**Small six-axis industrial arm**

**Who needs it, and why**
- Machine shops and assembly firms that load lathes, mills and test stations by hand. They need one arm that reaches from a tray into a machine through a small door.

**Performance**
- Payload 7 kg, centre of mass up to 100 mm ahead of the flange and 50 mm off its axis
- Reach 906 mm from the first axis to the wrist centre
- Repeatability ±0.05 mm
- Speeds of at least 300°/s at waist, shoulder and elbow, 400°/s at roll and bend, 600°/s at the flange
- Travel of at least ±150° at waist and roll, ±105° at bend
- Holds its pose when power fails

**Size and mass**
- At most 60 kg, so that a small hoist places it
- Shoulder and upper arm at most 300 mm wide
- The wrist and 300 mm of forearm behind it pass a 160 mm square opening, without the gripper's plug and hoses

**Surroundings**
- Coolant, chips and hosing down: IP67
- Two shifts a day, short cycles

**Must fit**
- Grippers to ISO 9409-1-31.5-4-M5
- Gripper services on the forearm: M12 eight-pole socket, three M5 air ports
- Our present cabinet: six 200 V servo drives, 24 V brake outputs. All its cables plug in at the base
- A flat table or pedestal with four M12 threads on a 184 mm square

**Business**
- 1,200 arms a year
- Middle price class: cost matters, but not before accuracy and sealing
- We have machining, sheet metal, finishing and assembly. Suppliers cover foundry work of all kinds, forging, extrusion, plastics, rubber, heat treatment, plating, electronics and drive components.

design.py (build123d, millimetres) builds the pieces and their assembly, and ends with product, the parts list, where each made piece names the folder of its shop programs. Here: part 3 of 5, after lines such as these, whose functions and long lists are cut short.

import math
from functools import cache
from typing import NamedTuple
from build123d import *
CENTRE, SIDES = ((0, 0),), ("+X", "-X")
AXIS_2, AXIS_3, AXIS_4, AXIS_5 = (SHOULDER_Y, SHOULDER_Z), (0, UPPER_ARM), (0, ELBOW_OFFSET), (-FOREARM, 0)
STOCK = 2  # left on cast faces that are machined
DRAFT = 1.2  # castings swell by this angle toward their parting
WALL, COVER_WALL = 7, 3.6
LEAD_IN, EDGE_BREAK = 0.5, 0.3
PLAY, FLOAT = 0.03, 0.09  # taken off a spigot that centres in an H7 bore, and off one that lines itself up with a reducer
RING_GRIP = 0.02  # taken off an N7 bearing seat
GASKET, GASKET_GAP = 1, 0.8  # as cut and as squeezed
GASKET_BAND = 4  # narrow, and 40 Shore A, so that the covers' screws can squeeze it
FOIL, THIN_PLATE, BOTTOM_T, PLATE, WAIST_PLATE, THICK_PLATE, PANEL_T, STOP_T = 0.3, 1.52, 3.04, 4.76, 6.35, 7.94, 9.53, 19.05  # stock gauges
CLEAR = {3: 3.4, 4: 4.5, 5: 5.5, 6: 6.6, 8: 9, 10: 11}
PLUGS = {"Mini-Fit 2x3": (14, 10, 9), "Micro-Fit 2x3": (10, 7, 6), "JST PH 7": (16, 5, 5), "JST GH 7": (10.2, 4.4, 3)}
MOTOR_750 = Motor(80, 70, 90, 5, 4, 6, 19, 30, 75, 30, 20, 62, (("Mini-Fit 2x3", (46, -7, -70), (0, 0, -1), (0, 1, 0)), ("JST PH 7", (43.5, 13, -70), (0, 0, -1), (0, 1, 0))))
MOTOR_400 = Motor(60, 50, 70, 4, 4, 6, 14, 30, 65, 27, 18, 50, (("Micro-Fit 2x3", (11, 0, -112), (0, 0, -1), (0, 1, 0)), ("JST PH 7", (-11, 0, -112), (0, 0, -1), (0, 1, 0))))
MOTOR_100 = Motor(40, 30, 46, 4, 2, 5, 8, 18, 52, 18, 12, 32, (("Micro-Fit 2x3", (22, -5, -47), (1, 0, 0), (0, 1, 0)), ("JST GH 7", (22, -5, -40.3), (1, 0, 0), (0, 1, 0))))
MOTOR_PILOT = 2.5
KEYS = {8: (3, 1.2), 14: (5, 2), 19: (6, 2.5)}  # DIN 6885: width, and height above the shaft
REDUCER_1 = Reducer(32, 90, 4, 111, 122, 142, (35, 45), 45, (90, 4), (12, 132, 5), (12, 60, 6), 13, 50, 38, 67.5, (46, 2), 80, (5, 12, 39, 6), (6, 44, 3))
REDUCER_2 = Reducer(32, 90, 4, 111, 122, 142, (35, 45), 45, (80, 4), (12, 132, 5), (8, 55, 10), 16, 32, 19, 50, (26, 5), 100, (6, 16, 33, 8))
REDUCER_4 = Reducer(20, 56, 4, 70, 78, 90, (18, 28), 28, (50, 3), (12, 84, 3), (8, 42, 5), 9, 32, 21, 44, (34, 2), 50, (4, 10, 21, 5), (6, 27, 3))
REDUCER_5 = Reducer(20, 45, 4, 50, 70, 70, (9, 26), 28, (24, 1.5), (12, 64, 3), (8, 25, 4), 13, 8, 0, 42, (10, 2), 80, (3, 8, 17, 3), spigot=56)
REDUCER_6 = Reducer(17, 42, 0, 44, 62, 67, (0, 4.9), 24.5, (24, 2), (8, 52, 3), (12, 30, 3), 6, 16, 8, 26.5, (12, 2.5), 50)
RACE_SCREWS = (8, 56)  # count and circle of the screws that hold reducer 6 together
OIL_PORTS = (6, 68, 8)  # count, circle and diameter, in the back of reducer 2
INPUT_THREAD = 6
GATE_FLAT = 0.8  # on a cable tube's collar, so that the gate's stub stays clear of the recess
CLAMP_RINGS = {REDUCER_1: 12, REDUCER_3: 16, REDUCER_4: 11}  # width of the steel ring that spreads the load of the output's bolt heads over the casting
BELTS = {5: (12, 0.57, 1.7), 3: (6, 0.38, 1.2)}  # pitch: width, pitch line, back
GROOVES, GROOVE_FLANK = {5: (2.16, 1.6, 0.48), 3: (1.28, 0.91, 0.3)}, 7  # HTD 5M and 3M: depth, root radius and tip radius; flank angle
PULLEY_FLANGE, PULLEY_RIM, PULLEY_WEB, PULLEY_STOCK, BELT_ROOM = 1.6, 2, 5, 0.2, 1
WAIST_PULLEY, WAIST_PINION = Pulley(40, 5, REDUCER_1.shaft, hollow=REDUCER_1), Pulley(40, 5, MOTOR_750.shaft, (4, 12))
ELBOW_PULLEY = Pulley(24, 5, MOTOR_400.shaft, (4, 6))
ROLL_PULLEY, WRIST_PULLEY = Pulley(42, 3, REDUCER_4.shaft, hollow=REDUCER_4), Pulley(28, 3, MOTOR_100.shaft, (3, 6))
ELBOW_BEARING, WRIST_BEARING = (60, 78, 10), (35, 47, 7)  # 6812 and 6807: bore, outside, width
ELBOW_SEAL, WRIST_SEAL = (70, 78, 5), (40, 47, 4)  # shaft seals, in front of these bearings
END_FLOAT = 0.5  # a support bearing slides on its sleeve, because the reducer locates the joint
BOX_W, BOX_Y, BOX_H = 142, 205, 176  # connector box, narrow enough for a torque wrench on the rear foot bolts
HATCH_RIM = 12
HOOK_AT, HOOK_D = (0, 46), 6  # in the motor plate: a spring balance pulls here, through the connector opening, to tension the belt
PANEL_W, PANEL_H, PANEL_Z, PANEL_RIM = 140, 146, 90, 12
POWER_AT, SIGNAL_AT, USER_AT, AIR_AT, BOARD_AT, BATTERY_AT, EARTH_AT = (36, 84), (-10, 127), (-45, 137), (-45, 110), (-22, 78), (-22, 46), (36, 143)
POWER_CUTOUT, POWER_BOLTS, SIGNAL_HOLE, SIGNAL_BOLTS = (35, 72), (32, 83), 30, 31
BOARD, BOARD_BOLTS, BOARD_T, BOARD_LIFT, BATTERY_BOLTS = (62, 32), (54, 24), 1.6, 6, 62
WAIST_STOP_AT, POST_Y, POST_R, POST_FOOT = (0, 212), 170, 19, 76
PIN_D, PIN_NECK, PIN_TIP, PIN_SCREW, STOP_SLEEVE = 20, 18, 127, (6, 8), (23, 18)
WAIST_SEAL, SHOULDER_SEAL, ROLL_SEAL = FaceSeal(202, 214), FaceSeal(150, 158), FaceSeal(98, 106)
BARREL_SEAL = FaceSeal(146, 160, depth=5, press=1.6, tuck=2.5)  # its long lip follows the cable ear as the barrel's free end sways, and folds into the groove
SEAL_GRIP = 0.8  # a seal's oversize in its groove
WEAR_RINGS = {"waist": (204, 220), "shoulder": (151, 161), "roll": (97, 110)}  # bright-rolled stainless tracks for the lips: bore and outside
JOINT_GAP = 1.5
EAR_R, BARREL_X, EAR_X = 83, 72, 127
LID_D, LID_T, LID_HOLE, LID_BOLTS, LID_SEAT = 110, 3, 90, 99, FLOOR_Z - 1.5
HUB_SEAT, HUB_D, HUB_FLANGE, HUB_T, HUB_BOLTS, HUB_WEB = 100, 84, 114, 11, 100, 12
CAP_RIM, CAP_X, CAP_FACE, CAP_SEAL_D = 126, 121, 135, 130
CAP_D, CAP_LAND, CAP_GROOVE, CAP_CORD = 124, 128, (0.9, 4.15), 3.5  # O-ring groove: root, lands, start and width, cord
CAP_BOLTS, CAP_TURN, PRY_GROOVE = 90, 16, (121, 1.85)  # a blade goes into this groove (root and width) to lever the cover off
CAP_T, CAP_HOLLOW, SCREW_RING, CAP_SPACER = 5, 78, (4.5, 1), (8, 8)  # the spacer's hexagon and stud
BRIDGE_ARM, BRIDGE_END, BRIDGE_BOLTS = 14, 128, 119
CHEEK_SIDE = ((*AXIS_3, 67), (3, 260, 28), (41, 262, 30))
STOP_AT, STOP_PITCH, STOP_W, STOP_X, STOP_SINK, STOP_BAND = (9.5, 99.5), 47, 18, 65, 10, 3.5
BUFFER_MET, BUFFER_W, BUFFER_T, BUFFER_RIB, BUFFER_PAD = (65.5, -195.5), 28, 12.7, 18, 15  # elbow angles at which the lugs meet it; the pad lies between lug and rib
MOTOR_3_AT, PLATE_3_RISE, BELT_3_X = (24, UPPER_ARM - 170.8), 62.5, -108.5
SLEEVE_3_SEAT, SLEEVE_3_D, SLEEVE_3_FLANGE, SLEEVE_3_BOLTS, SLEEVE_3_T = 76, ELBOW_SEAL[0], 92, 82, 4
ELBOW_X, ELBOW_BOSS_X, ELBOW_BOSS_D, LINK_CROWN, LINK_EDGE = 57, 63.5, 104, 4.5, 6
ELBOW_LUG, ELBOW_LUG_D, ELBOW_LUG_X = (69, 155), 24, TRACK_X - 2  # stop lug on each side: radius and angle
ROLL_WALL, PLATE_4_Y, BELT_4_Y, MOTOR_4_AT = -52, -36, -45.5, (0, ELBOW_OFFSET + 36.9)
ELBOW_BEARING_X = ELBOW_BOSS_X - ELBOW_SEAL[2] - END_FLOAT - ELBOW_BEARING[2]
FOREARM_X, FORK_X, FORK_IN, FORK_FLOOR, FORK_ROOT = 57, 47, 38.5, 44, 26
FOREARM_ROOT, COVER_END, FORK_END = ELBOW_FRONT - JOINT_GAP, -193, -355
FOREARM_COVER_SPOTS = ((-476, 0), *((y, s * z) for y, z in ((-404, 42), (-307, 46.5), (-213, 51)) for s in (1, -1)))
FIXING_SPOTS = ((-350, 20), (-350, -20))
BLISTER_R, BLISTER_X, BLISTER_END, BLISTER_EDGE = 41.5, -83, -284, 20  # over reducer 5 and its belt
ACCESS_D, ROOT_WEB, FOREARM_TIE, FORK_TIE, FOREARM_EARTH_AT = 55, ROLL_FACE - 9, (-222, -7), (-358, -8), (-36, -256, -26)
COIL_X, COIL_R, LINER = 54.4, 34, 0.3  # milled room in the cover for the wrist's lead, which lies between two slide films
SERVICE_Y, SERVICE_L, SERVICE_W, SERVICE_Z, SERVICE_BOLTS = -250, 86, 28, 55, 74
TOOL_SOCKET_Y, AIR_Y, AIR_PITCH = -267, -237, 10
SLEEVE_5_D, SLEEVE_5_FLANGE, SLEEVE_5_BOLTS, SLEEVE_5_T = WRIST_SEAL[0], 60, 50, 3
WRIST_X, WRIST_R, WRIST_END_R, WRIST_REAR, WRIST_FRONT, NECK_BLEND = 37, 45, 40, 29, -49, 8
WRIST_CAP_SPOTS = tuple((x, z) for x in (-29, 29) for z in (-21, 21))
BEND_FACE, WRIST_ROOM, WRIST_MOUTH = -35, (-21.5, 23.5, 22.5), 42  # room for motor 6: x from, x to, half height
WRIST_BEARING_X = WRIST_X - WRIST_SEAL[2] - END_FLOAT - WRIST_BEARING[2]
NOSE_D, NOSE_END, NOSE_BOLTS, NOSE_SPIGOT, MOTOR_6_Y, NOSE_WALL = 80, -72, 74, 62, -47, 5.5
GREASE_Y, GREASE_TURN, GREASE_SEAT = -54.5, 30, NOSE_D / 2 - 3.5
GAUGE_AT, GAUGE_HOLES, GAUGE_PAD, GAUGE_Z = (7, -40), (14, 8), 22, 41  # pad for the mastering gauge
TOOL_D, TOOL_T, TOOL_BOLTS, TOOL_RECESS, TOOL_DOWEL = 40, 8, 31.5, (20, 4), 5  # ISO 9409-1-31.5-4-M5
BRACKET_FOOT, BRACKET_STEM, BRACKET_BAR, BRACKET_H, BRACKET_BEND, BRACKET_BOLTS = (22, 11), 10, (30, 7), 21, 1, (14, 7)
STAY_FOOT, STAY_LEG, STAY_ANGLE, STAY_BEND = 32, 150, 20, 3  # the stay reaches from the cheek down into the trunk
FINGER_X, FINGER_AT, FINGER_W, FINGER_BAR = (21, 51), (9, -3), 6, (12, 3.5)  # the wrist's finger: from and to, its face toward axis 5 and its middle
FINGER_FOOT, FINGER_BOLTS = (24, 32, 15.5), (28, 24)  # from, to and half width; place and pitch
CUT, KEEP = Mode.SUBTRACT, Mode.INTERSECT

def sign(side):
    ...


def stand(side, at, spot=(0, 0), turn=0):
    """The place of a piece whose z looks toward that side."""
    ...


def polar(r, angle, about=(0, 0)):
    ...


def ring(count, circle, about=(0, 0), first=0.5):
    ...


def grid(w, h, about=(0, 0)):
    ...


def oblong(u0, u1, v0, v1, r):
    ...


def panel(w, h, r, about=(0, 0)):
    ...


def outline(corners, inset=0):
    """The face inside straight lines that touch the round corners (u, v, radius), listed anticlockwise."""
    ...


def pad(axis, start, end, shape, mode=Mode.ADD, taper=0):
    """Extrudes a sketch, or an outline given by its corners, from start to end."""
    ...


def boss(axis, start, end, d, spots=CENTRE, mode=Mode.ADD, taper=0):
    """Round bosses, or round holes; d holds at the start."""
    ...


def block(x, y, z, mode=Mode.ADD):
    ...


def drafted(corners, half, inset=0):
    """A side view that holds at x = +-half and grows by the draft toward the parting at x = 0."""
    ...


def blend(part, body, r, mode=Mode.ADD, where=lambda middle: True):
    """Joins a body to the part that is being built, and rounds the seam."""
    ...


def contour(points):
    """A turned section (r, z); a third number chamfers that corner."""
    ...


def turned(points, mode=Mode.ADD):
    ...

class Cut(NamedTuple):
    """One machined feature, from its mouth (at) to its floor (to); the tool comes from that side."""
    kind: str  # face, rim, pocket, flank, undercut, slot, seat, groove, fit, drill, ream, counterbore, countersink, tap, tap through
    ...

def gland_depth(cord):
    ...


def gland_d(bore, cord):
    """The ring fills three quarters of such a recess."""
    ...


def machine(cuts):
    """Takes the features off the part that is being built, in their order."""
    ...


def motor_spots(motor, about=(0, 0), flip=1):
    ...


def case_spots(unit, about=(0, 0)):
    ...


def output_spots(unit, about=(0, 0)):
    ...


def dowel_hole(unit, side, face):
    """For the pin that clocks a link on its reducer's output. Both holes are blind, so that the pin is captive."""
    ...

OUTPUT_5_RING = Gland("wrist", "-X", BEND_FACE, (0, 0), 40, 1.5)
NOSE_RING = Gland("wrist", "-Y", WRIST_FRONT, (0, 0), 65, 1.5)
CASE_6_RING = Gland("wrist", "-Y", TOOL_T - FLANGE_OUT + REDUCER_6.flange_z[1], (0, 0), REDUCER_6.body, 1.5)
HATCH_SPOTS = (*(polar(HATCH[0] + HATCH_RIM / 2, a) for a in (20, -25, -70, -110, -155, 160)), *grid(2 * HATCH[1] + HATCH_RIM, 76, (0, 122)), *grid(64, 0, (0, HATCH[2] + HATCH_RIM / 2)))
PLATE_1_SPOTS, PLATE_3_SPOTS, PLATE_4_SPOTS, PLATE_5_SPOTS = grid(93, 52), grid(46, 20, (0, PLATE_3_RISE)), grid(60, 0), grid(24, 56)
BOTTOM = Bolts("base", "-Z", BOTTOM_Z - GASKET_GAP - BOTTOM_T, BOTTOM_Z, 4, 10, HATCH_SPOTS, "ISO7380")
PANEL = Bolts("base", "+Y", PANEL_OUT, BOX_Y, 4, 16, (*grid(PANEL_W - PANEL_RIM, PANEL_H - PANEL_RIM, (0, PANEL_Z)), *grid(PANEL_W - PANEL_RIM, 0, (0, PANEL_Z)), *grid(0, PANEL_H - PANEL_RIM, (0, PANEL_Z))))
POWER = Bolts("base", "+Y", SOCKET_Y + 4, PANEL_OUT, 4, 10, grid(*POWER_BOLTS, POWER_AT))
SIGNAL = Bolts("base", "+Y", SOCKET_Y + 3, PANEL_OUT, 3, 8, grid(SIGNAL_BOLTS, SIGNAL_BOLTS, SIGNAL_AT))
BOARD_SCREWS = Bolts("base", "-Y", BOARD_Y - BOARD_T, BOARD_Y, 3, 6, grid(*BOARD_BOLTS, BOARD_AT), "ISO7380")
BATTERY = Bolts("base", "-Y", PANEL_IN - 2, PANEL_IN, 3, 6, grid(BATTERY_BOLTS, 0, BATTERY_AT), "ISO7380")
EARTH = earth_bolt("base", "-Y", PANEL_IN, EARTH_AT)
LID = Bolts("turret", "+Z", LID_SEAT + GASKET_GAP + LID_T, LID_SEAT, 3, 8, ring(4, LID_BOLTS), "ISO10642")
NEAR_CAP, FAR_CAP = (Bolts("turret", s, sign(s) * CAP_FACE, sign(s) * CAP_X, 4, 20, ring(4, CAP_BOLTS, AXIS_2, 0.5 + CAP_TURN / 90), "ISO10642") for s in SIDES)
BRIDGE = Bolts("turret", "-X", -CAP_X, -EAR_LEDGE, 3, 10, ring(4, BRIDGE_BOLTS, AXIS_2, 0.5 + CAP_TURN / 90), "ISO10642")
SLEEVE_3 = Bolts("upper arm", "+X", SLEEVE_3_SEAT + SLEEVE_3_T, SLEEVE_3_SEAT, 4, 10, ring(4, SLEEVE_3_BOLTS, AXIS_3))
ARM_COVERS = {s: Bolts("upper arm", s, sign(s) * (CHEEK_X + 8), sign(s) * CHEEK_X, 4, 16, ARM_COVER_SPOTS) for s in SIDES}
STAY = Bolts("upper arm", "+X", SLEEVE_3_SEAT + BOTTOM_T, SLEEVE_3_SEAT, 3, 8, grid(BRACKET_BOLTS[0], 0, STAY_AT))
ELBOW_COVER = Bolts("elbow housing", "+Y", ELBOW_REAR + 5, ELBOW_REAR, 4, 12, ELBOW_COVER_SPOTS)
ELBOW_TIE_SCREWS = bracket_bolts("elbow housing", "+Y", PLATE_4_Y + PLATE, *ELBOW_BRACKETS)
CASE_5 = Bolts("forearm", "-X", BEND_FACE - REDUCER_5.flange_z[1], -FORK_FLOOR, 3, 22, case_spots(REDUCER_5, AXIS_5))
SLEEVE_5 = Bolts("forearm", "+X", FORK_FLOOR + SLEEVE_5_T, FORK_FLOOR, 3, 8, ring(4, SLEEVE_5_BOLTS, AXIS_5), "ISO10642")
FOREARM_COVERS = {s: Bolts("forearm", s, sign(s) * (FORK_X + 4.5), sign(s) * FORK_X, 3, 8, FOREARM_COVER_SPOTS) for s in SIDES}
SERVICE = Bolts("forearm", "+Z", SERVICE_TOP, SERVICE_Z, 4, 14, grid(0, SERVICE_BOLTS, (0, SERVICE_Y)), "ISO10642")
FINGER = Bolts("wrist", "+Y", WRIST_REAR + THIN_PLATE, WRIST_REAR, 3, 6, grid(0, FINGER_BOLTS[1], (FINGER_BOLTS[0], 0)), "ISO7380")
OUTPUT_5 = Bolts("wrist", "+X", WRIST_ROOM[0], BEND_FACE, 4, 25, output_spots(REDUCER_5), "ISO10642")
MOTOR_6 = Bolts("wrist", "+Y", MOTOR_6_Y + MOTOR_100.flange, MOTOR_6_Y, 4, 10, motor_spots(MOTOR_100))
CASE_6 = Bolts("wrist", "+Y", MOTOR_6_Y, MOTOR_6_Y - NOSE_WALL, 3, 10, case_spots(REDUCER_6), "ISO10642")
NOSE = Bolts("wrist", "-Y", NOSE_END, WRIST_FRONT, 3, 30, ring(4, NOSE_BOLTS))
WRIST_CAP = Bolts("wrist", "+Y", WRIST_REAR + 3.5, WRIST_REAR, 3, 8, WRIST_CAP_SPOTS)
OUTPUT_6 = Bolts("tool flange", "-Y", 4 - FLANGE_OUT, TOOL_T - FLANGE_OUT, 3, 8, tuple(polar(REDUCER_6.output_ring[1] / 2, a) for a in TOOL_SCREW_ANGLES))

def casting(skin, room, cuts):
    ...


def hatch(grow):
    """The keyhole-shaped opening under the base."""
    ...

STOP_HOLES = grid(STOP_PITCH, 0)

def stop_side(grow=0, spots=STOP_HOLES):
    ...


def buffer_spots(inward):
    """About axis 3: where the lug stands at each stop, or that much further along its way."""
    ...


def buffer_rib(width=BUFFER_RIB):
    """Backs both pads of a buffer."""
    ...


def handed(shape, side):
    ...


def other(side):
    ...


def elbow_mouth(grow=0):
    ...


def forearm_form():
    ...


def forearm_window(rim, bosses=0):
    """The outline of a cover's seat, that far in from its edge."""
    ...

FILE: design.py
def blister(inset):
    return outline(((*AXIS_5, BLISTER_R), (BLISTER_END, 0, BLISTER_R)), inset)


def coil_room(grow=0):
    return outline(((*AXIS_5, COIL_R), (FORK_TIE[0], 0, 11)), -grow)


@cache
def forearm_cover_skin(side):
    with BuildPart() as skin:
        add(forearm_form())
        pad("X", FORK_X - 1, 70, oblong(-520, COVER_END - 0.5, -100, 100, 5), KEEP, 2)
        if side == "-X":
            pad("X", FOREARM_X - 1, -BLISTER_X, blister(0), taper=DRAFT)
            fillet(skin.faces().sort_by(Axis.X)[-1].edges(), BLISTER_EDGE)
    return handed(skin.part, side)


@cache
def forearm_cover_room(side):
    with BuildPart() as room:
        pad("X", FORK_X - 2, FOREARM_X - COVER_WALL, forearm_window(5.5), taper=5)
        fillet(room.faces().sort_by(Axis.X)[-1].edges(), 2)
        boss("X", FOREARM_X, FORK_X - 3, 12, FOREARM_COVER_SPOTS, CUT, 4)
        if side == "-X":
            pad("X", FORK_X - 2, -BLISTER_X - COVER_WALL, blister(COVER_WALL), taper=DRAFT)
            fillet(room.faces().sort_by(Axis.X)[-1].edges(), BLISTER_EDGE - COVER_WALL)
            boss("X", -BLISTER_X, FORK_X - 3, 13, FOREARM_COVER_SPOTS[:3], CUT, DRAFT)
        else:
            boss("X", FOREARM_X, FORK_X - 3, 12, FIXING_SPOTS, CUT, 4)
            pad("X", FOREARM_X, COIL_X - STOCK, coil_room(-0.5), CUT)
    return handed(room.part, side)


def forearm_cover_cuts(side):
    s, bolts = sign(side), FOREARM_COVERS[side]
    cuts = [Cut("face", "joint face", other(side), s * (FORK_X - 2), s * (FORK_X + GASKET_GAP), shape=oblong(-485, COVER_END + 1, -60, 60, 1)),
            bolts.holes("screws", other(side), s * (FORK_X + GASKET_GAP), bolts.head + s)]
    if side == "-X":
        return [*cuts, Cut("seat", "room for reducer 5", "+X", -FORK_X - GASKET_GAP, CASE_5.head - 5, REDUCER_5.body + 2, (AXIS_5,)),
                Cut("counterbore", "screw heads", side, BLISTER_X, bolts.head, 6.2, bolts.spots)]
    return [*cuts, Cut("pocket", "room for the lead", "-X", COIL_X - STOCK - 1, COIL_X, shape=coil_room(0.5)),
            Cut("counterbore", "screw heads", side, FOREARM_X + 5, bolts.head, 7, bolts.spots),
            Cut("tap", "fixing points", side, FOREARM_X, FOREARM_X - 5.5, 4, FIXING_SPOTS), Cut("countersink", "fixing points", side, FOREARM_X, FOREARM_X - 3, 6, FIXING_SPOTS)]


@cache
def make_forearm_cover(side="+X"):
    with BuildPart() as cover:
        casting(forearm_cover_skin(side), forearm_cover_room(side), forearm_cover_cuts(side))
    return cover.part


def make_forearm_belt_cover():
    return make_forearm_cover("-X")


# ---------------------------------------------------------------- wrist body and its cap
@cache
def wrist_barrel():
    end = WRIST_X + STOCK
    with BuildPart() as barrel:
        with BuildSketch(Plane.XZ):
            with BuildLine():
                ThreePointArc((-end, -WRIST_END_R), (0, -WRIST_R), (end, -WRIST_END_R))
                Polyline((end, -WRIST_END_R), (end, 0), (-end, 0), (-end, -WRIST_END_R))
            make_face()
        revolve(axis=Axis.X)
    return barrel.part


@cache
def wrist_skin():
    with BuildPart() as neck:
        boss("Y", WRIST_FRONT - 5, -5, NOSE_D)
        block((-WRIST_X - STOCK, WRIST_X + STOCK), (-60, 0), (-60, 60), KEEP)
    with BuildPart() as skin:
        add(wrist_barrel())
        blend(skin, neck.part, NECK_BLEND, where=lambda middle: abs(middle.X) < WRIST_X)
        for reach in (GAUGE_AT[0] - GAUGE_PAD / 2, GAUGE_AT[0] + GAUGE_PAD / 2):
            pad("X", 0, reach, oblong(WRIST_FRONT - 6, GAUGE_AT[1] + 9, 25, GAUGE_Z + 1.5, 3), taper=DRAFT)
        add(drafted(oblong(WRIST_FRONT - STOCK, WRIST_REAR + STOCK, -60, 60, 5), WRIST_X + 1.5), mode=KEEP)
    return skin.part

@cache
def wrist_room():
    left, right, half = WRIST_ROOM
    with BuildPart() as room:
        boss("X", left + 1, right - 1, 68)
        fillet(room.edges().filter_by(GeomType.CIRCLE), 4)
        block((-50, 50), (WRIST_REAR - 5, 50), (-50, 50), CUT)
        pad("Y", WRIST_FRONT - 20, WRIST_REAR - 4.5, oblong(left, right, -half, half, 6))
        boss("Y", 0, WRIST_REAR + 20, WRIST_MOUTH)
        pad("Y", 0, WRIST_REAR + 20, panel(10, FINGER_W + 7, 2, (right - 5, FINGER_AT[1])))
    return room.part


def wrist_cuts():
    side = oblong(WRIST_FRONT - 4, WRIST_REAR + 4, -44, 44, 1)
    return [
        Cut("face", "nose face", "-Y", WRIST_FRONT - 4, WRIST_FRONT, shape=panel(84, 86, 1)),
        Cut("fit", "nose spigot", "-Y", WRIST_FRONT, MOTOR_6_Y + 0.5, NOSE_SPIGOT),
        NOSE_RING.groove(), NOSE.tapped("nose"),
        Cut("face", "cap seat", "+Y", WRIST_REAR + 4, WRIST_REAR, shape=panel(80, 74, 1)),
        WRIST_CAP.tapped("cap"), FINGER.tapped("cable finger"),
        Cut("face", "drive side", "-X", -WRIST_X - 3, -WRIST_X, shape=side),
        Cut("fit", "reducer 5 pilot", "-X", -WRIST_X, BEND_FACE, REDUCER_5.output),
        OUTPUT_5_RING.groove(), OUTPUT_5.holes("reducer 5 screws", "-X", BEND_FACE, OUTPUT_5.head + 1), dowel_hole(REDUCER_5, "-X", BEND_FACE),
        Cut("face", "bearing side", "+X", WRIST_X + 3, WRIST_X, shape=side),
        Cut("fit", "seat of bearing and seal", "+X", WRIST_X, WRIST_BEARING_X, WRIST_BEARING[1] - RING_GRIP),
        Cut("seat", "bearing shoulder", "+X", WRIST_BEARING_X, WRIST_ROOM[1] - 1, WRIST_BEARING[1] - 3),
        Cut("countersink", "reducer 5 screw heads", "+X", OUTPUT_5.head, OUTPUT_5.head - 4.5, 9, OUTPUT_5.spots),
        Cut("slot", "gauge pad", "+Z", GAUGE_Z + 2, GAUGE_Z, 19.1, grid(GAUGE_PAD + 8, 0, (GAUGE_AT[0], GAUGE_AT[1] - 0.2))),
        Cut("tap", "fixing points", "+Z", WRIST_R + 1, WRIST_R - 6.5, 4, ((3, 0), (18, 0))),
        Cut("tap", "mastering gauge", "+Z", GAUGE_Z, GAUGE_Z - 6, 3, grid(*GAUGE_HOLES, GAUGE_AT)),
    ]


@cache
def make_wrist_body():
    with BuildPart() as wrist:
        casting(wrist_skin(), wrist_room(), wrist_cuts())
    return wrist.part


@cache
def wrist_cap_skin():
    with BuildPart() as skin:
        add(wrist_barrel())
        pad("Y", WRIST_REAR - 1, 50, panel(2 * WRIST_X, 100, 5), KEEP, 2)
    return skin.part


@cache
def wrist_cap_room():
    with BuildPart() as room:
        boss("Y", WRIST_REAR - 2, WRIST_REAR + 7.5, WRIST_MOUTH, taper=12)
        fillet(room.faces().sort_by(Axis.Y)[-1].edges(), 2)
        pad("Y", WRIST_REAR - 2, WRIST_REAR + 4.2, oblong(8, FINGER_FOOT[1] + 0.8, -FINGER_FOOT[2] - 1, FINGER_FOOT[2] + 1, 3), taper=2)
    return room.part


def wrist_cap_cuts():
    return [Cut("face", "joint face", "-Y", WRIST_REAR - 2, WRIST_REAR + GASKET_GAP, shape=panel(78, 74, 1)),
            WRIST_CAP.holes("screws", "-Y", WRIST_REAR + GASKET_GAP, WRIST_CAP.head + 1),
            Cut("counterbore", "screw heads", "+Y", WRIST_R, WRIST_CAP.head, 6.2, WRIST_CAP_SPOTS)]


@cache
def make_wrist_cap():
    with BuildPart() as cap:
        casting(wrist_cap_skin(), wrist_cap_room(), wrist_cap_cuts())
    return cap.part


# ================================================================ turned pieces
# Sections run from the bore at the low end, out and up the outside, and back down the bore.
def cap_section():
    r, high, land, sunk, hollow = CAP_RIM / 2, CAP_FACE - CAP_X, CAP_LAND / 2, EAR_X - CAP_X, CAP_HOLLOW / 2
    return [(0, high - CAP_T), (hollow - 2, high - CAP_T), (hollow, high - CAP_T - 2), (hollow, 0), (land, 0, 0.3), (land, sunk), (r, sunk), (r, high - 5.3, 0.4), (r - 8, high, 1.5), (0, high)]


def cap_grooves():
    """Root, start and width."""
    return (CAP_D, *CAP_GROOVE), (PRY_GROOVE[0], EAR_X - CAP_X, PRY_GROOVE[1])


def cap_cuts():
    high, spots = CAP_FACE - CAP_X, ring(4, CAP_BOLTS)
    return [Cut("drill", "screws", "+Z", high, -1, CLEAR[4], spots), Cut("countersink", "screw heads", "+Z", high, high - 4.5, 9, spots),
            Cut("counterbore", "O-rings on the screws", "-Z", 0, gland_depth(SCREW_RING[1]), gland_d(*SCREW_RING), spots)]


def make_shoulder_cover():
    with BuildPart() as cover:
        turned(cap_section())
        for root, start, wide in cap_grooves():
            turned([(root / 2, start), (CAP_SEAL_D / 2, start), (CAP_SEAL_D / 2, start + wide), (root / 2, start + wide)], CUT)
        machine(cap_cuts())
    return cover.part


def lid_section():
    return [(0, -3), (LID_HOLE / 2 - 0.2, -3, LEAD_IN), (LID_HOLE / 2 - 0.2, 0), (LID_D / 2, 0), (LID_D / 2, LID_T, 1.5), (0, LID_T)]


def lid_cuts():
    return [LID.holes("screws", "+Z", LID_T, -1), Cut("countersink", "screw heads", "+Z", LID_T, LID_T - 3.4, 6.8, LID.spots)]


def make_turret_lid():
    with BuildPart() as lid:
        turned(lid_section())
        machine(lid_cuts())
    return lid.part


def hub_section():
    """From the output face of reducer 2 (z = 0) out to the drive ear."""
    seat, spigot = HUB_SEAT - BARREL_X, (REDUCER_2.recess[0] - PLAY) / 2
    body, top = (HUB_D - FLOAT) / 2, seat + HUB_T
    return [(0, -4), (spigot, -4, LEAD_IN), (spigot, 0), (body, 0, 1), (body, seat), (HUB_FLANGE / 2, seat), (HUB_FLANGE / 2, top, LEAD_IN),
            (HUB_D / 2 - 5, top, LEAD_IN), (HUB_D / 2 - 5, HUB_WEB), (0, HUB_WEB)]


def hub_cuts():
    top = HUB_T + HUB_SEAT - BARREL_X
    return [Cut("drill", "bolts to the ear", "+Z", top, top - HUB_T - 1, CLEAR[6], ring(12, HUB_BOLTS, first=CAP_TURN / 30)),
            Cut("drill", "bolts to reducer 2", "+Z", HUB_WEB, -1, CLEAR[10], output_spots(REDUCER_2)),
            Cut("tap through", "cover spacers", "+Z", top, top - HUB_T, NEAR_CAP.size, ring(4, CAP_BOLTS, first=0.5 + CAP_TURN / 90)), dowel_hole(REDUCER_2, "-Z", 0)]


def make_shoulder_hub():
    with BuildPart() as hub:
        turned(hub_section())
        machine(hub_cuts())
    return hub.part


def sleeve_section(bearing, seal, reach, flange, thick, wall):
    """The journal (g5) ends at z = 0, and the flange begins at reach; the shaft seal runs between them."""
    journal, width, body = (bearing[0] - RING_GRIP) / 2, bearing[2] + END_FLOAT, (seal[0] - FLOAT) / 2
    bore, top = bearing[0] / 2 - wall, reach + thick
    return [(bore, 0, 1), (journal, 0, LEAD_IN), (journal, width), (body, width, 1), (body, reach), (flange / 2, reach), (flange / 2, top, LEAD_IN), (bore, top, 4)]


ELBOW_SLEEVE = sleeve_section(ELBOW_BEARING, ELBOW_SEAL, SLEEVE_3_SEAT - ELBOW_BEARING_X, SLEEVE_3_FLANGE, SLEEVE_3_T, 4)
WRIST_SLEEVE = sleeve_section(WRIST_BEARING, WRIST_SEAL, FORK_FLOOR - WRIST_BEARING_X, SLEEVE_5_FLANGE, SLEEVE_5_T, 3)


def sleeve_cuts(section, bolts, circle):
    top, spots = section[-1][1], ring(4, circle)
    sinks = [Cut("countersink", "screw heads", "+Z", top, top - 3.4, 6.8, spots)] if bolts.standard == "ISO10642" else []
    return [Cut("drill", "flange screws", "+Z", top, section[4][1] - 1, CLEAR[bolts.size], spots), *sinks]


def make_elbow_sleeve():
    with BuildPart() as sleeve:
        turned(ELBOW_SLEEVE)
        machine(sleeve_cuts(ELBOW_SLEEVE, SLEEVE_3, SLEEVE_3_BOLTS))
    return sleeve.part


def make_wrist_sleeve():
    with BuildPart() as sleeve:
        turned(WRIST_SLEEVE)
        machine(sleeve_cuts(WRIST_SLEEVE, SLEEVE_5, SLEEVE_5_BOLTS))
    return sleeve.part


def tube_section(unit, gap, wall, draft):
    """Keeps the harness off a reducer's fast hollow shaft and its pulley's screws; its collar is trapped in the output face."""
    outer, collar, thick, end = unit.bore / 2 - gap, unit.recess[0] / 2 - 0.05, unit.recess[1], unit.shaft_end + PULLEY_WEB + 5
    tip = round(outer - end * math.tan(math.radians(draft)), 2)
    return [(outer - wall, 0), (collar, 0), (collar, thick, 0.3), (outer, thick), (tip, end, 0.3), (tip - wall, end, 0.45 * wall)]


WAIST_TUBE, ROLL_TUBE = tube_section(REDUCER_1, 0.75, 1.5, 1), tube_section(REDUCER_4, 0.4, 1, 0.6)


def make_cable_tube(section):
    (bore, _), (collar, _), _, (outer, thick) = section[:4]
    wall = outer - bore
    with BuildPart() as tube:
        with BuildSketch(Plane.XZ) as profile:
            Polygon(*contour(section), align=None)
            for corner, r in (((outer, thick), 0.5 * wall), ((bore, 0), 1.5 * wall)):
                fillet(profile.vertices().sort_by_distance(corner)[0], r)
        revolve(axis=Axis.Z)
        block((collar - GATE_FLAT, collar), (-collar, collar), (0, thick), CUT)
    return tube.part


def make_waist_tube():
    return make_cable_tube(WAIST_TUBE)


def make_roll_tube():
    """Thin, and with little draft, so that the harness fills less than half of its bore."""
    return make_cable_tube(ROLL_TUBE)


NOSE_L = WRIST_FRONT - NOSE_END


def nose_section():
    """From the wrist body's face (z = 0) out to reducer 6."""
    back, spigot = WRIST_FRONT - MOTOR_6_Y, (NOSE_SPIGOT - PLAY) / 2
    gland, floor = gland_d(CASE_6_RING.bore, CASE_6_RING.cord) / 2, WRIST_FRONT - CASE_6_RING.floor
    return [(MOTOR_100.pilot / 2, back, LEAD_IN), (spigot, back, LEAD_IN), (spigot, 0), (NOSE_D / 2, 0, 0.3), (NOSE_D / 2, NOSE_L, 0.8),
            (gland, NOSE_L), (gland, floor), (REDUCER_6.body / 2, floor, LEAD_IN), (REDUCER_6.body / 2, back + NOSE_WALL), (MOTOR_100.pilot / 2, back + NOSE_WALL)]


def nose_cuts():
    back, way_in = WRIST_FRONT - MOTOR_6_Y, ((0, WRIST_FRONT - GREASE_Y),)
    return [NOSE.holes("screws to the wrist", "-Z", 0, NOSE_L + 1),
            CASE_6.holes("screws to reducer 6", "-Z", back, back + NOSE_WALL + 1), Cut("countersink", "screw heads", "-Z", back, back + 3.4, 6.8, CASE_6.spots),
            Cut("tap through", "motor 6", "-Z", back, back + NOSE_WALL, 4, MOTOR_6.spots),
            Cut("counterbore", "grease plug", "+X", NOSE_D / 2, GREASE_SEAT, 7.5, way_in, turn=GREASE_TURN),
            Cut("tap through", "grease way", "+X", GREASE_SEAT, REDUCER_6.body / 2 - 1, 4, way_in, turn=GREASE_TURN)]


def make_nose():
    with BuildPart() as nose:
        turned(nose_section())
        machine(nose_cuts())
    return nose.part


def tool_flange_section():
    """ISO 9409-1-31.5-4-M5: 40 h8 outside, 20 H7 recess."""
    spigot, recess, r = (REDUCER_6.recess[0] - PLAY) / 2, TOOL_RECESS[0] / 2, (TOOL_D - 0.02) / 2
    return [(0, -2), (spigot, -2, 0.3), (spigot, 0), (r, 0, 0.3), (r, TOOL_T, LEAD_IN), (recess, TOOL_T, LEAD_IN), (recess, TOOL_T - TOOL_RECESS[1]), (0, TOOL_T - TOOL_RECESS[1])]


def tool_flange_cuts():
    return [Cut("counterbore", "screw heads", "+Z", TOOL_T, TOOL_T - 4, 6, OUTPUT_6.spots), OUTPUT_6.holes("screws to reducer 6", "+Z", TOOL_T - 4, -0.5),
            Cut("tap through", "tool screws", "+Z", TOOL_T, 0, 5, ring(4, TOOL_BOLTS)), Cut("ream", "tool dowel", "+Z", TOOL_T, -0.5, TOOL_DOWEL, ((TOOL_BOLTS / 2, 0),))]


def make_tool_flange():
    with BuildPart() as flange:
        turned(tool_flange_section())
        machine(tool_flange_cuts())
    return flange.part


def stop_pin_section():
    """From the rear of the post (z = 0) to the tip. The seat is thicker than the neck, and so stays straight."""
    seat, neck, shoulder, tip = (PIN_D - PLAY) / 2, PIN_NECK / 2, BOX_Y - POST_Y, BOX_Y - PIN_TIP
    return [(0, 0), (seat, 0, LEAD_IN), (seat, shoulder - 2), (neck, shoulder + 1), (neck, tip, 1), (0, tip)]


def make_waist_stop_pin():
    with BuildPart() as pin:
        turned(stop_pin_section())
    return pin.part


def pulley_radius(pulley):
    return round(pulley.teeth * pulley.pitch / math.tau - BELTS[pulley.pitch][1], 2)


def pulley_flange(pulley):
    return pulley.screw[0] + 2 if pulley.screw else PULLEY_FLANGE


def pulley_width(pulley):
    return pulley_flange(pulley) + BELTS[pulley.pitch][0] + BELT_ROOM


def pulley_middle(pulley):
    return (pulley_flange(pulley) + pulley_width(pulley)) / 2


def pulley_section(pulley):
    """The blank, with stock over the teeth."""
    rim, r, flange, top = pulley_radius(pulley) + PULLEY_RIM, pulley_radius(pulley) + PULLEY_STOCK, pulley_flange(pulley), pulley_width(pulley)
    neck = (pulley.hollow or pulley).bore / 2
    web = [(neck, top - PULLEY_WEB), (pulley.bore / 2, top - PULLEY_WEB)] if pulley.hollow else []
    return [(pulley.bore / 2, 0, 0.3), (rim, 0), (rim, flange), (r, flange), (r, top), (neck, top, 0.3), *web]


def pulley_teeth(pulley):
    """Corners of the toothed outline: for each groove a round tip, the round root and the next tip."""
    r, (depth, root, tip) = pulley_radius(pulley), GROOVES[pulley.pitch]
    centre, flank = r - depth + root, math.radians(GROOVE_FLANK)
    half = GROOVE_FLANK + math.degrees(math.asin((root + tip - centre * math.sin(flank)) / (r - tip)))
    groove = (r - tip, -half, tip), (centre, 0, -root), (r - tip, half, tip)
    return tuple((*polar(reach, 360 * k / pulley.teeth + angle), radius) for k in range(pulley.teeth) for reach, angle, radius in groove)


def input_spots(unit):
    return ring(*unit.input_ring[:2])


def keyway_reach(shaft):
    return shaft / 2 + KEYS[shaft][1] + 0.2


def make_pulley(pulley):
    rim, flange = pulley_radius(pulley) + PULLEY_RIM, pulley_flange(pulley)
    with BuildPart() as wheel:
        turned(pulley_section(pulley))
        with BuildSketch(Plane.XY.offset(flange)):
            Circle(rim)
            add(outline(pulley_teeth(pulley)), mode=CUT)
        extrude(amount=pulley_width(pulley), mode=CUT)
        if pulley.hollow:
            boss("Z", pulley_width(pulley) - PULLEY_WEB, pulley_width(pulley), CLEAR[pulley.hollow.input_ring[2]], input_spots(pulley.hollow), CUT)
        else:
            half = KEYS[pulley.bore][0] / 2
            block((0, keyway_reach(pulley.bore)), (-half, half), (0, pulley_width(pulley)), CUT)
            boss("X", 0, -rim - 1, pulley.screw[0], [(0, flange / 2)], CUT)
    return wheel.part


def make_waist_pulley():
    return make_pulley(WAIST_PULLEY)


def make_waist_motor_pulley():
    return make_pulley(WAIST_PINION)


def make_elbow_pulley():
    return make_pulley(ELBOW_PULLEY)


def make_roll_pulley():
    return make_pulley(ROLL_PULLEY)


def make_wrist_pulley():
    return make_pulley(WRIST_PULLEY)


# ================================================================ plates, brackets and gaskets
def motor_plate_blank(motor, corners, spots, size):
    """The motor's axis is the origin; the slots let the plate slide along y to tighten the belt."""
    with BuildSketch() as blank:
        add(outline(corners))
        Circle(motor.pilot / 2 + 0.25, mode=CUT)
        with Locations(*spots):
            SlotOverall(CLEAR[size] + 3, CLEAR[size] + 0.3, rotation=90, mode=CUT)
    return blank.sketch


def motor_plate(axis):
    """Its blank, and its tapped holes as (size, spots)."""
    if axis == 1:
        *corners, last = panel(110, 82, 10)
        return pierced(motor_plate_blank(MOTOR_750, (*corners, (*HOOK_AT, 8.5), last), PLATE_1_SPOTS, 5), [HOOK_AT], HOOK_D), [(5, motor_spots(MOTOR_750))]
    if axis == 3:
        return motor_plate_blank(MOTOR_400, oblong(-31, 31, -30, PLATE_3_RISE + 19, 10), PLATE_3_SPOTS, 5), [(4, motor_spots(MOTOR_400))]
    if axis == 4:
        shape = ((-31, -4, 7), (-17, -15, 7), (4, -27, -5), (14, -45, 5), (20, -59, 5), (35, -59, 5), (37, -6, 6), (18, 14, 7), (-18, 14, 7), (-31, 4, 7))
        return motor_plate_blank(MOTOR_100, shape, PLATE_4_SPOTS, 4), [(4, motor_spots(MOTOR_100)), (3, tuple((u, v - MOTOR_4_AT[1]) for u, v in ELBOW_TIE_SCREWS.spots))]
    return motor_plate_blank(MOTOR_100, panel(70, 46, 6), tuple((v, u) for u, v in PLATE_5_SPOTS), 4), [(4, motor_spots(MOTOR_100, flip=-1))]


def plate_gauge(axis):
    return WAIST_PLATE if axis == 1 else PLATE


def make_motor_plate(axis):
    blank, holes = motor_plate(axis)
    with BuildPart() as plate:
        pad("Z", 0, plate_gauge(axis), blank)
        for size, spots in holes:
            boss("Z", 0, plate_gauge(axis), size, spots, CUT)
    return plate.part


def make_waist_motor_plate():
    return make_motor_plate(1)


def make_elbow_motor_plate():
    return make_motor_plate(3)


def make_roll_motor_plate():
    return make_motor_plate(4)


def make_bend_motor_plate():
    return make_motor_plate(5)


def pierced(face, spots, d, opening=None):
    with BuildSketch() as blank:
        add(face)
        if opening:
            add(opening, mode=CUT)
        with Locations(*spots):
            Circle(d / 2, mode=CUT)
    return blank.sketch


def stop_cuts():
    return [Cut("counterbore", "screw heads", "+Z", STOP_T, STOP_T - STOP_SINK, 14, STOP_HOLES), Cut("drill", "screws", "+Z", STOP_T - STOP_SINK, -0.5, CLEAR[8], STOP_HOLES)]


def make_shoulder_stop():
    with BuildPart() as stop:
        pad("Z", 0, STOP_T, stop_side())
        machine(stop_cuts())
    return stop.part


def bridge_blank():
    """A cross over the ear's opening; it comes out when motor 2 is changed."""
    with BuildSketch() as blank:
        for angle in (45, -45):
            Rectangle(BRIDGE_END, BRIDGE_ARM, rotation=angle)
        fillet(blank.vertices(), 5)
    return blank.sketch


def bridge_cuts():
    ends = ring(4, BRIDGE_BOLTS)
    return [Cut("drill", "screws to the ear", "+Z", PLATE, -0.5, CLEAR[BRIDGE.size], ends), Cut("countersink", "screw heads", "+Z", PLATE, PLATE - 3.4, 6.8, ends),
            Cut("tap through", "cover", "+Z", PLATE, 0, FAR_CAP.size, ring(4, CAP_BOLTS))]


def make_cover_bridge():
    with BuildPart() as bridge:
        pad("Z", 0, PLATE, bridge_blank())
        machine(bridge_cuts())
    return bridge.part


def clamp_ring_blank(unit):
    _, circle, size = unit.output_ring
    return pierced(disc(circle + CLAMP_RINGS[unit]), output_spots(unit), CLEAR[size], disc(circle - CLAMP_RINGS[unit]))


def make_clamp_ring(unit):
    with BuildPart() as clamp:
        pad("Z", 0, BOTTOM_T, clamp_ring_blank(unit))
    return clamp.part


def wear_ring_blank(name):
    bore, outside = WEAR_RINGS[name]
    with BuildSketch() as blank:
        Circle(outside / 2)
        Circle(bore / 2, mode=CUT)
    return blank.sketch


def make_wear_ring(name):
    with BuildPart() as track:
        pad("Z", 0, FOIL, wear_ring_blank(name))
    return track.part


def buffer_blank():
    """An arc about axis 3, of polyurethane 64 Shore D; its hollow ends fit the lug. A crash at full speed (54 J) presses the two pads in by 30%."""
    r, ends = ELBOW_LUG[0], buffer_spots(ELBOW_LUG_D / 4)
    with BuildSketch() as blank:
        Circle(r + BUFFER_W / 2)
        Circle(r - BUFFER_W / 2, mode=CUT)
        Polygon((0, 0), *((2 * y, 2 * z) for y, z in ends), align=None, mode=KEEP)
        with Locations(*buffer_spots(0)):
            Circle(ELBOW_LUG_D / 2, mode=CUT)
        add(buffer_rib(), mode=CUT)
    return blank.sketch


def make_elbow_buffer():
    with BuildPart() as buffer:
        pad("Z", 0, BUFFER_T, buffer_blank())
    return buffer.part


def liner_blank(name):
    return coil_room() if name == "cover" else pierced(disc(SLEEVE_5_FLANGE), CENTRE, SLEEVE_5_D - 2)


def make_liner(name):
    """Self-adhesive slide film."""
    with BuildPart() as liner:
        pad("Z", 0, LINER, liner_blank(name))
    return liner.part


def bottom_blank():
    return pierced(hatch(HATCH_RIM), HATCH_SPOTS, CLEAR[4])


def make_bottom_plate():
    with BuildPart() as plate:
        pad("Z", 0, BOTTOM_T, bottom_blank())
    return plate.part


def air_spots(about, along):
    return tuple((about[0] + k * AIR_PITCH * along[0], about[1] + k * AIR_PITCH * along[1]) for k in (-1, 0, 1))


BASE_AIR, TOOL_AIR = air_spots(AIR_AT, (0, 1)), air_spots((0, AIR_Y), (0, 1))
PANEL_OUTLINE = panel(PANEL_W, PANEL_H, 6, (0, PANEL_Z))


def connector_plate_cuts():
    """The outside is z = 0. No screw's thread runs through."""
    t = PANEL_T
    return [Cut("pocket", "power socket", "+Z", t, -0.5, shape=panel(*POWER_CUTOUT, 5.5, POWER_AT)),
            Cut("seat", "encoder socket", "+Z", t, -0.5, SIGNAL_HOLE, (SIGNAL_AT,)),
            PANEL.holes("screws", "+Z", t, -0.5),
            Cut("tap through", "user socket", "+Z", t, 0, 16, (USER_AT,)), Cut("tap through", "air", "+Z", t, 0, 5, BASE_AIR),
            Cut("tap", "earth", "+Z", t, t - 6.4, 4, EARTH.spots), Cut("tap", "board and battery", "+Z", t, t - 6.8, 3, BOARD_SCREWS.spots + BATTERY.spots),
            Cut("tap", "power socket", "-Z", 0, 6.4, 4, POWER.spots), Cut("tap", "encoder socket", "-Z", 0, 5, 3, SIGNAL.spots)]


def make_connector_plate():
    with BuildPart() as plate:
        pad("Z", 0, PANEL_T, PANEL_OUTLINE)
        machine(connector_plate_cuts())
    return plate.part


SERVICE_OUTLINE = panel(SERVICE_W, SERVICE_L, 10, (0, SERVICE_Y))


def service_plate_cuts():
    t = THICK_PLATE
    return [SERVICE.holes("screws", "+Z", t, -0.5), Cut("countersink", "screw heads", "+Z", t, t - 4.5, 9, SERVICE.spots),
            Cut("tap through", "tool socket", "+Z", t, 0, 16, ((0, TOOL_SOCKET_Y),)), Cut("tap through", "air", "+Z", t, 0, 5, TOOL_AIR)]


def make_service_plate():
    with BuildPart() as plate:
        pad("Z", 0, THICK_PLATE, SERVICE_OUTLINE)
        machine(service_plate_cuts())
    return plate.part


def make_cable_bracket():
    """A foot, a stem, and a bar to which the harness is tied."""
    t, bend = THIN_PLATE, BRACKET_BEND + THIN_PLATE
    with BuildPart() as bracket:
        with BuildSketch(Plane.YZ):
            with Locations((bend, bend)):
                Circle(bend)
                Circle(BRACKET_BEND, mode=CUT)
            Rectangle(bend, bend, align=Align.MIN, mode=KEEP)
        extrude(amount=BRACKET_STEM / 2, both=True)
        block((-BRACKET_STEM / 2, BRACKET_STEM / 2), (0, t), (bend, BRACKET_H))
        block((-BRACKET_STEM / 2, BRACKET_STEM / 2), (bend, BRACKET_BOLTS[1]), (0, t))
        pad("Y", 0, t, panel(*BRACKET_BAR, 2, (0, BRACKET_H)))
        pad("Z", 0, t, oblong(-BRACKET_FOOT[0] / 2, BRACKET_FOOT[0] / 2, 3, BRACKET_FOOT[1], 3))
        boss("Z", 0, t, CLEAR[3], grid(BRACKET_BOLTS[0], 0, (0, BRACKET_BOLTS[1])), CUT)
    return bracket.part


def stay_foot():
    return pierced(outline(panel(*BRACKET_FOOT, 3)), grid(BRACKET_BOLTS[0], 0), CLEAR[STAY.size])


STAY_KNEE = Pos(0, -STAY_FOOT, -STAY_BEND) * Rot(STAY_ANGLE, 0, 0) * Pos(0, 0, STAY_BEND)


def make_harness_stay():
    """A foot, a bend and a long leg. The harness is tied along the leg, and a bar at its end keeps the tie on."""
    half = BRACKET_STEM / 2
    with BuildPart() as stay:
        pad("Z", 0, BOTTOM_T, stay_foot())
        block((-half, half), (-STAY_FOOT, 0), (0, BOTTOM_T))
        revolve(stay.faces().sort_by(Axis.Y)[0], Axis((0, -STAY_FOOT, -STAY_BEND), (1, 0, 0)), STAY_ANGLE)
        with BuildSketch(Plane(STAY_KNEE)):
            Rectangle(BRACKET_STEM, STAY_LEG, align=(Align.CENTER, Align.MAX))
            add(outline(panel(BRACKET_FOOT[0], BRACKET_BAR[1], 2, (0, -STAY_LEG))))
        extrude(amount=BOTTOM_T)
    return stay.part


def finger_foot():
    start, end, half = FINGER_FOOT
    return pierced(outline(oblong(start, end, -half, half, 3)), FINGER.spots, CLEAR[FINGER.size])


def finger_bar(end):
    edge = FINGER_AT[1] - FINGER_W / 2
    return outline(oblong(end - FINGER_BAR[1], end, edge, edge + FINGER_BAR[0], 1))


def make_cable_finger():
    """Turns with the wrist and reaches out through its sleeve, where the lead of motor 6 is tied along its bar. Its foot lies under z = 0."""
    (back, tip), t, bend = FINGER_X, THIN_PLATE, BRACKET_BEND + THIN_PLATE
    top = WRIST_REAR - FINGER_AT[0]
    with BuildSketch() as section:
        add(outline(oblong(back, 2 * tip, -t, top, bend)))
        add(outline(oblong(back, 2 * tip, -t, top, bend), t), mode=CUT)
    with BuildPart() as finger:
        pad("Y", FINGER_AT[1] - FINGER_W / 2, FINGER_AT[1] + FINGER_W / 2, section.sketch)
        block((tip, 3 * tip), (-top, top), (-top, 2 * top), CUT)
        block((FINGER_BOLTS[0], tip), (-top, top), (-top, top / 2), CUT)
        pad("Z", -t, 0, finger_foot())
        pad("Z", top - t, top, finger_bar(tip))
    return finger.part


def lobed(face, spots, d, mode):
    with BuildSketch() as shape:
        add(face)
        with Locations(*spots):
            Circle(d / 2, mode=mode)
    return shape.sketch


def disc(d):
    return Face(Wire.make_circle(d / 2))


def gasket_blank(name):
    outer, inner, bolts = {
        "bottom": lambda: (hatch(HATCH_RIM), hatch(HATCH_RIM - GASKET_BAND), BOTTOM),
        "connector": lambda: (outline(PANEL_OUTLINE), outline(PANEL_OUTLINE, GASKET_BAND), PANEL),
        "lid": lambda: (disc(LID_D), disc(LID_D - 2 * GASKET_BAND), LID),
        "arm": lambda: (outline(CHEEK_SIDE, 0.2), outline(CHEEK_SIDE, 0.2 + GASKET_BAND), ARM_COVERS["+X"]),
        "elbow": lambda: (outline(oblong(0.5 - ELBOW_X, ELBOW_X - 0.5, -43, 99.5, 9)), elbow_mouth(), ELBOW_COVER),
        "forearm": lambda: (forearm_window(0.3), forearm_window(0.3 + GASKET_BAND), FOREARM_COVERS["+X"]),
        "service": lambda: (outline(SERVICE_OUTLINE), outline(SERVICE_OUTLINE, GASKET_BAND), SERVICE),
        "wrist": lambda: (*(outline(panel(2 * WRIST_X - 1, 58, 6), inset) for inset in (0, GASKET_BAND)), WRIST_CAP),
    }[name]()
    return pierced(outer, bolts.spots, bolts.size + 0.3, lobed(inner, bolts.spots, bolts.size + 7, CUT))


def make_gasket(name):
    with BuildPart() as gasket:
        pad("Z", 0, GASKET, gasket_blank(name))
    return gasket.part

def face_seal_section(bore, outside, depth, press, tuck):
    """The body is pressed into a groove; the lip leans outward, so that water presses it shut."""
    a, b, top = bore / 2, outside / 2, depth + JOINT_GAP - FOIL + press
    return [(a, 0), (b + SEAL_GRIP / 2, 0), (b + SEAL_GRIP / 2, 2.8), (a + 2.2, 2.8), (a + 2.2, 3.3), (b - tuck, top - 0.4), (b - tuck - 0.8, top), (a, 2.8)]


def make_face_seal(*sizes):
    with BuildPart() as seal:
        turned(face_seal_section(*sizes))
    return seal.part


def make_waist_seal():
    return make_face_seal(*WAIST_SEAL)


def make_shoulder_seal():
    return make_face_seal(*SHOULDER_SEAL)


def make_barrel_seal():
    return make_face_seal(*BARREL_SEAL)


def make_roll_seal():
    return make_face_seal(*ROLL_SEAL)


def make_battery_board():
    with BuildPart() as board:
        pad("Z", 0, BOARD_T, panel(*BOARD, 2))
        boss("Z", 0, BOARD_T, 3.2, grid(*BOARD_BOLTS), CUT)
    return board.part


# ================================================================ bought units
# The motors are the short-bodied kind that is built for robot joints: flanges, pilots and shaft diameters of the common series, shafts cut to length.
# The reducers' ratings are those of their sizes and builds. Lengths and hole patterns are estimates, to be checked against the supplier's drawings
def motor_shell(motor, start, end):
    """The square case, with its corners cut away to let a driver reach the flange screws."""
    with BuildSketch() as section:
        Rectangle(motor.frame, motor.frame)
        with PolarLocations(motor.circle / 2 + 10, 4, 45):
            SlotCenterToCenter(20, 2 * motor.screw + (0.5 if motor == MOTOR_100 else 4), mode=CUT)
    pad("Z", start, end, section.sketch)


def motor_sockets(motor):
    for plug, mouth, out, row in motor.sockets:
        wide, thick, deep = PLUGS[plug]
        face = Plane(mouth, row, -Vector(out))
        add(Solid.make_box(wide + 2, thick + 2.4, deep + 2, face.shift_origin(face.from_local_coords((-wide / 2 - 1, -thick / 2 - 1.2)))))
        add(Solid.make_box(wide, thick, deep, face.shift_origin(face.from_local_coords((-wide / 2, -thick / 2)))), mode=CUT)


def rotor_section(motor, gap):
    r, core, back = motor.shaft / 2 + gap, motor.frame / 4 + 4 * gap, -motor.stator
    disc_z, tail = back - motor.brake / 2, back - motor.brake - motor.encoder / 2 - gap
    return [(0, tail), (r, tail), (r, disc_z - 2 - gap), (core, disc_z - 2 - gap), (core, disc_z + 2 + gap), (r, disc_z + 2 + gap),
            (r, back + 12 - gap), (core, back + 12 - gap), (core, gap - 12), (r, gap - 12), (r, motor.shaft_length, LEAD_IN), (0, motor.shaft_length)]


def make_stator(motor):
    with BuildPart() as stator:
        motor_shell(motor, -motor.stator, 0)
        pad("Z", -motor.flange, 0, panel(motor.frame, motor.frame, motor.frame / 6.5))
        turned([(0, 0), ((motor.pilot - PLAY) / 2, 0), ((motor.pilot - PLAY) / 2, MOTOR_PILOT, 0.3), (0, MOTOR_PILOT)])
        boss("Z", -motor.flange, 0, CLEAR[motor.screw], motor_spots(motor), CUT)
        if motor != MOTOR_400:
            motor_sockets(motor)
        turned(rotor_section(motor, 0.05), CUT)
    return stator.part


def make_brake(motor):
    with BuildPart() as brake:
        motor_shell(motor, -motor.stator - motor.brake, -motor.stator)
        turned(rotor_section(motor, 0.1), CUT)
    return brake.part


def make_encoder(motor):
    top = -motor.stator - motor.brake
    with BuildPart() as encoder:
        turned([(0, top - motor.encoder), (motor.encoder_d / 2, top - motor.encoder, 2), (motor.encoder_d / 2, top), (0, top)])
        if motor == MOTOR_400:
            motor_sockets(motor)
        turned(rotor_section(motor, 0.1), CUT)
    return encoder.part


def key(shaft, start, end):
    wide, high = KEYS[shaft]
    block((0, shaft / 2 + high), (0.01 - wide / 2, wide / 2 - 0.01), (start, end))


def make_rotor(motor):
    with BuildPart() as rotor:
        turned(rotor_section(motor, -0.01))
        key(motor.shaft, MOTOR_PILOT + 4, motor.shaft_length - 1)
    return rotor.part


def reducer_inside(unit):
    """Thickness of the output flange, radius of the flexspline, and place and size of the crossed rollers."""
    thick = unit.thread + 2.5
    return thick, int(1.27 * unit.size), (unit.proud + thick) / 2, min(4, (thick - unit.proud) / 2 - 1, ((unit.spigot or unit.body) - unit.race) / 2 - 1)


def roller_section(unit, grow):
    _, _, z, size = reducer_inside(unit)
    r, size = unit.race / 2, size * 0.8 + grow
    return [(r - size, z), (r, z - size), (r + size, z), (r, z + size)]


def make_reducer_case(unit):
    """Circular spline, flange and outer race."""
    thick, cup, _, _ = reducer_inside(unit)
    (low, high), (pilot, pilot_h), size, r = unit.flange_z, unit.pilot, unit.case_ring[2], ((unit.spigot or unit.body) - PLAY) / 2
    with BuildPart() as case:
        turned([(0, unit.proud), (r, unit.proud, LEAD_IN), (r, unit.length, LEAD_IN), (0, unit.length)])
        turned([(0, low), (unit.flange / 2, low, LEAD_IN), (unit.flange / 2, high, LEAD_IN), (0, high)])
        boss("Z", unit.length, unit.length + pilot_h, pilot - PLAY)
        boss("Z", -5, thick + 0.2, unit.race + 0.2, mode=CUT)
        boss("Z", thick - 1, unit.length - 2, 2 * cup + 0.2, mode=CUT)
        boss("Z", 0, unit.length + pilot_h, unit.shaft + 0.1, mode=CUT)
        turned(roller_section(unit, 0), CUT)
        if unit == REDUCER_2:
            boss("Z", unit.length - 3, unit.length + pilot_h, OIL_PORTS[2], ring(*OIL_PORTS[:2]), CUT)
        if unit != REDUCER_6:
            boss("Z", low, high, CLEAR[size], case_spots(unit), CUT)
        else:
            boss("Z", unit.length, unit.length - unit.thread, size, case_spots(unit), CUT)
            boss("Z", low, low + 2, 6, ring(*RACE_SCREWS), CUT)
            add([stand("-Z", low + 2, spot) * make_screw("ISO4762 M3x8") for spot in ring(*RACE_SCREWS)])
            pad("Z", unit.length - 2.5, unit.length, tuple((*polar(r, -GREASE_TURN), 1.5) for r in (cup - 2, unit.body)), CUT)  # grease port
    return case.part


def make_output_bearing(unit):
    with BuildPart() as rollers:
        turned(roller_section(unit, 0))
    return rollers.part


def make_flexspline(unit):
    """Output flange, inner race and flexspline cup."""
    thick, cup, _, _ = reducer_inside(unit)
    r, (recess, deep) = (unit.output - PLAY) / 2, unit.recess
    with BuildPart() as output:
        turned([(0, deep), (recess / 2, deep), (recess / 2, 0, LEAD_IN), (r, 0, 0.3), (r, thick), (0, thick)])
        boss("Z", max(unit.proud, deep), thick, unit.race - PLAY)
        boss("Z", thick - 0.8, unit.length - 2.5, 2 * cup)
        boss("Z", thick, unit.length, 2 * cup - 1.6, mode=CUT)
        if unit.dowel:
            boss("Z", 0, unit.dowel[3] + 0.5, unit.dowel[0], [(unit.dowel[2], 0)], CUT)
        turned(roller_section(unit, 0.06), CUT)
        boss("Z", 0, unit.thread, unit.output_ring[2], output_spots(unit), CUT)
        if unit.bore and unit.bore not in KEYS:
            boss("Z", 0, thick, unit.bore, mode=CUT)
    return output.part


def make_wave_generator(unit):
    thick, cup, _, _ = reducer_inside(unit)
    r, low, top = unit.shaft / 2 - 0.01, thick + 0.5, unit.length - 2.1
    with BuildPart() as generator:
        turned([(0, low), (r, low), (r, (low + top) / 2), (cup - 0.9, (low + top) / 2), (cup - 0.9, top), (r, top), (r, unit.shaft_end, LEAD_IN), (0, unit.shaft_end)])
        if not unit.bore:
            key(unit.shaft, unit.length + unit.pilot[1] + 0.5, unit.shaft_end - 1)
        else:
            boss("Z", 0, unit.shaft_end, unit.bore, mode=CUT)
        if unit.input_ring:
            boss("Z", unit.shaft_end - INPUT_THREAD, unit.shaft_end, unit.input_ring[2], input_spots(unit), CUT)
        if unit.bore in KEYS:
            block((0, keyway_reach(unit.bore)), (-KEYS[unit.bore][0] / 2, KEYS[unit.bore][0] / 2), (0, unit.shaft_end), CUT)
    return generator.part


def make_belt(driven, driver, span):
    """Round the driven pulley at the origin and the driver at x = span; z = 0 is its middle."""
    wide, _, back = BELTS[driven.pitch]
    ra, rb = pulley_radius(driven), pulley_radius(driver)
    loop = ((0, 0, ra), (span, 0, rb))
    with BuildPart() as belt:
        with BuildSketch():
            add(outline(loop, -back))
            add(outline(loop), mode=CUT)
            with Locations(*((x, s * (ra + (rb - ra) * x / span)) for x in range(3 * driven.pitch, int(span) - 3 * driven.pitch, driven.pitch) for s in (1, -1))):
                Circle(GROOVES[driven.pitch][1] - 0.1)
        extrude(amount=wide / 2, both=True)
    return belt.part
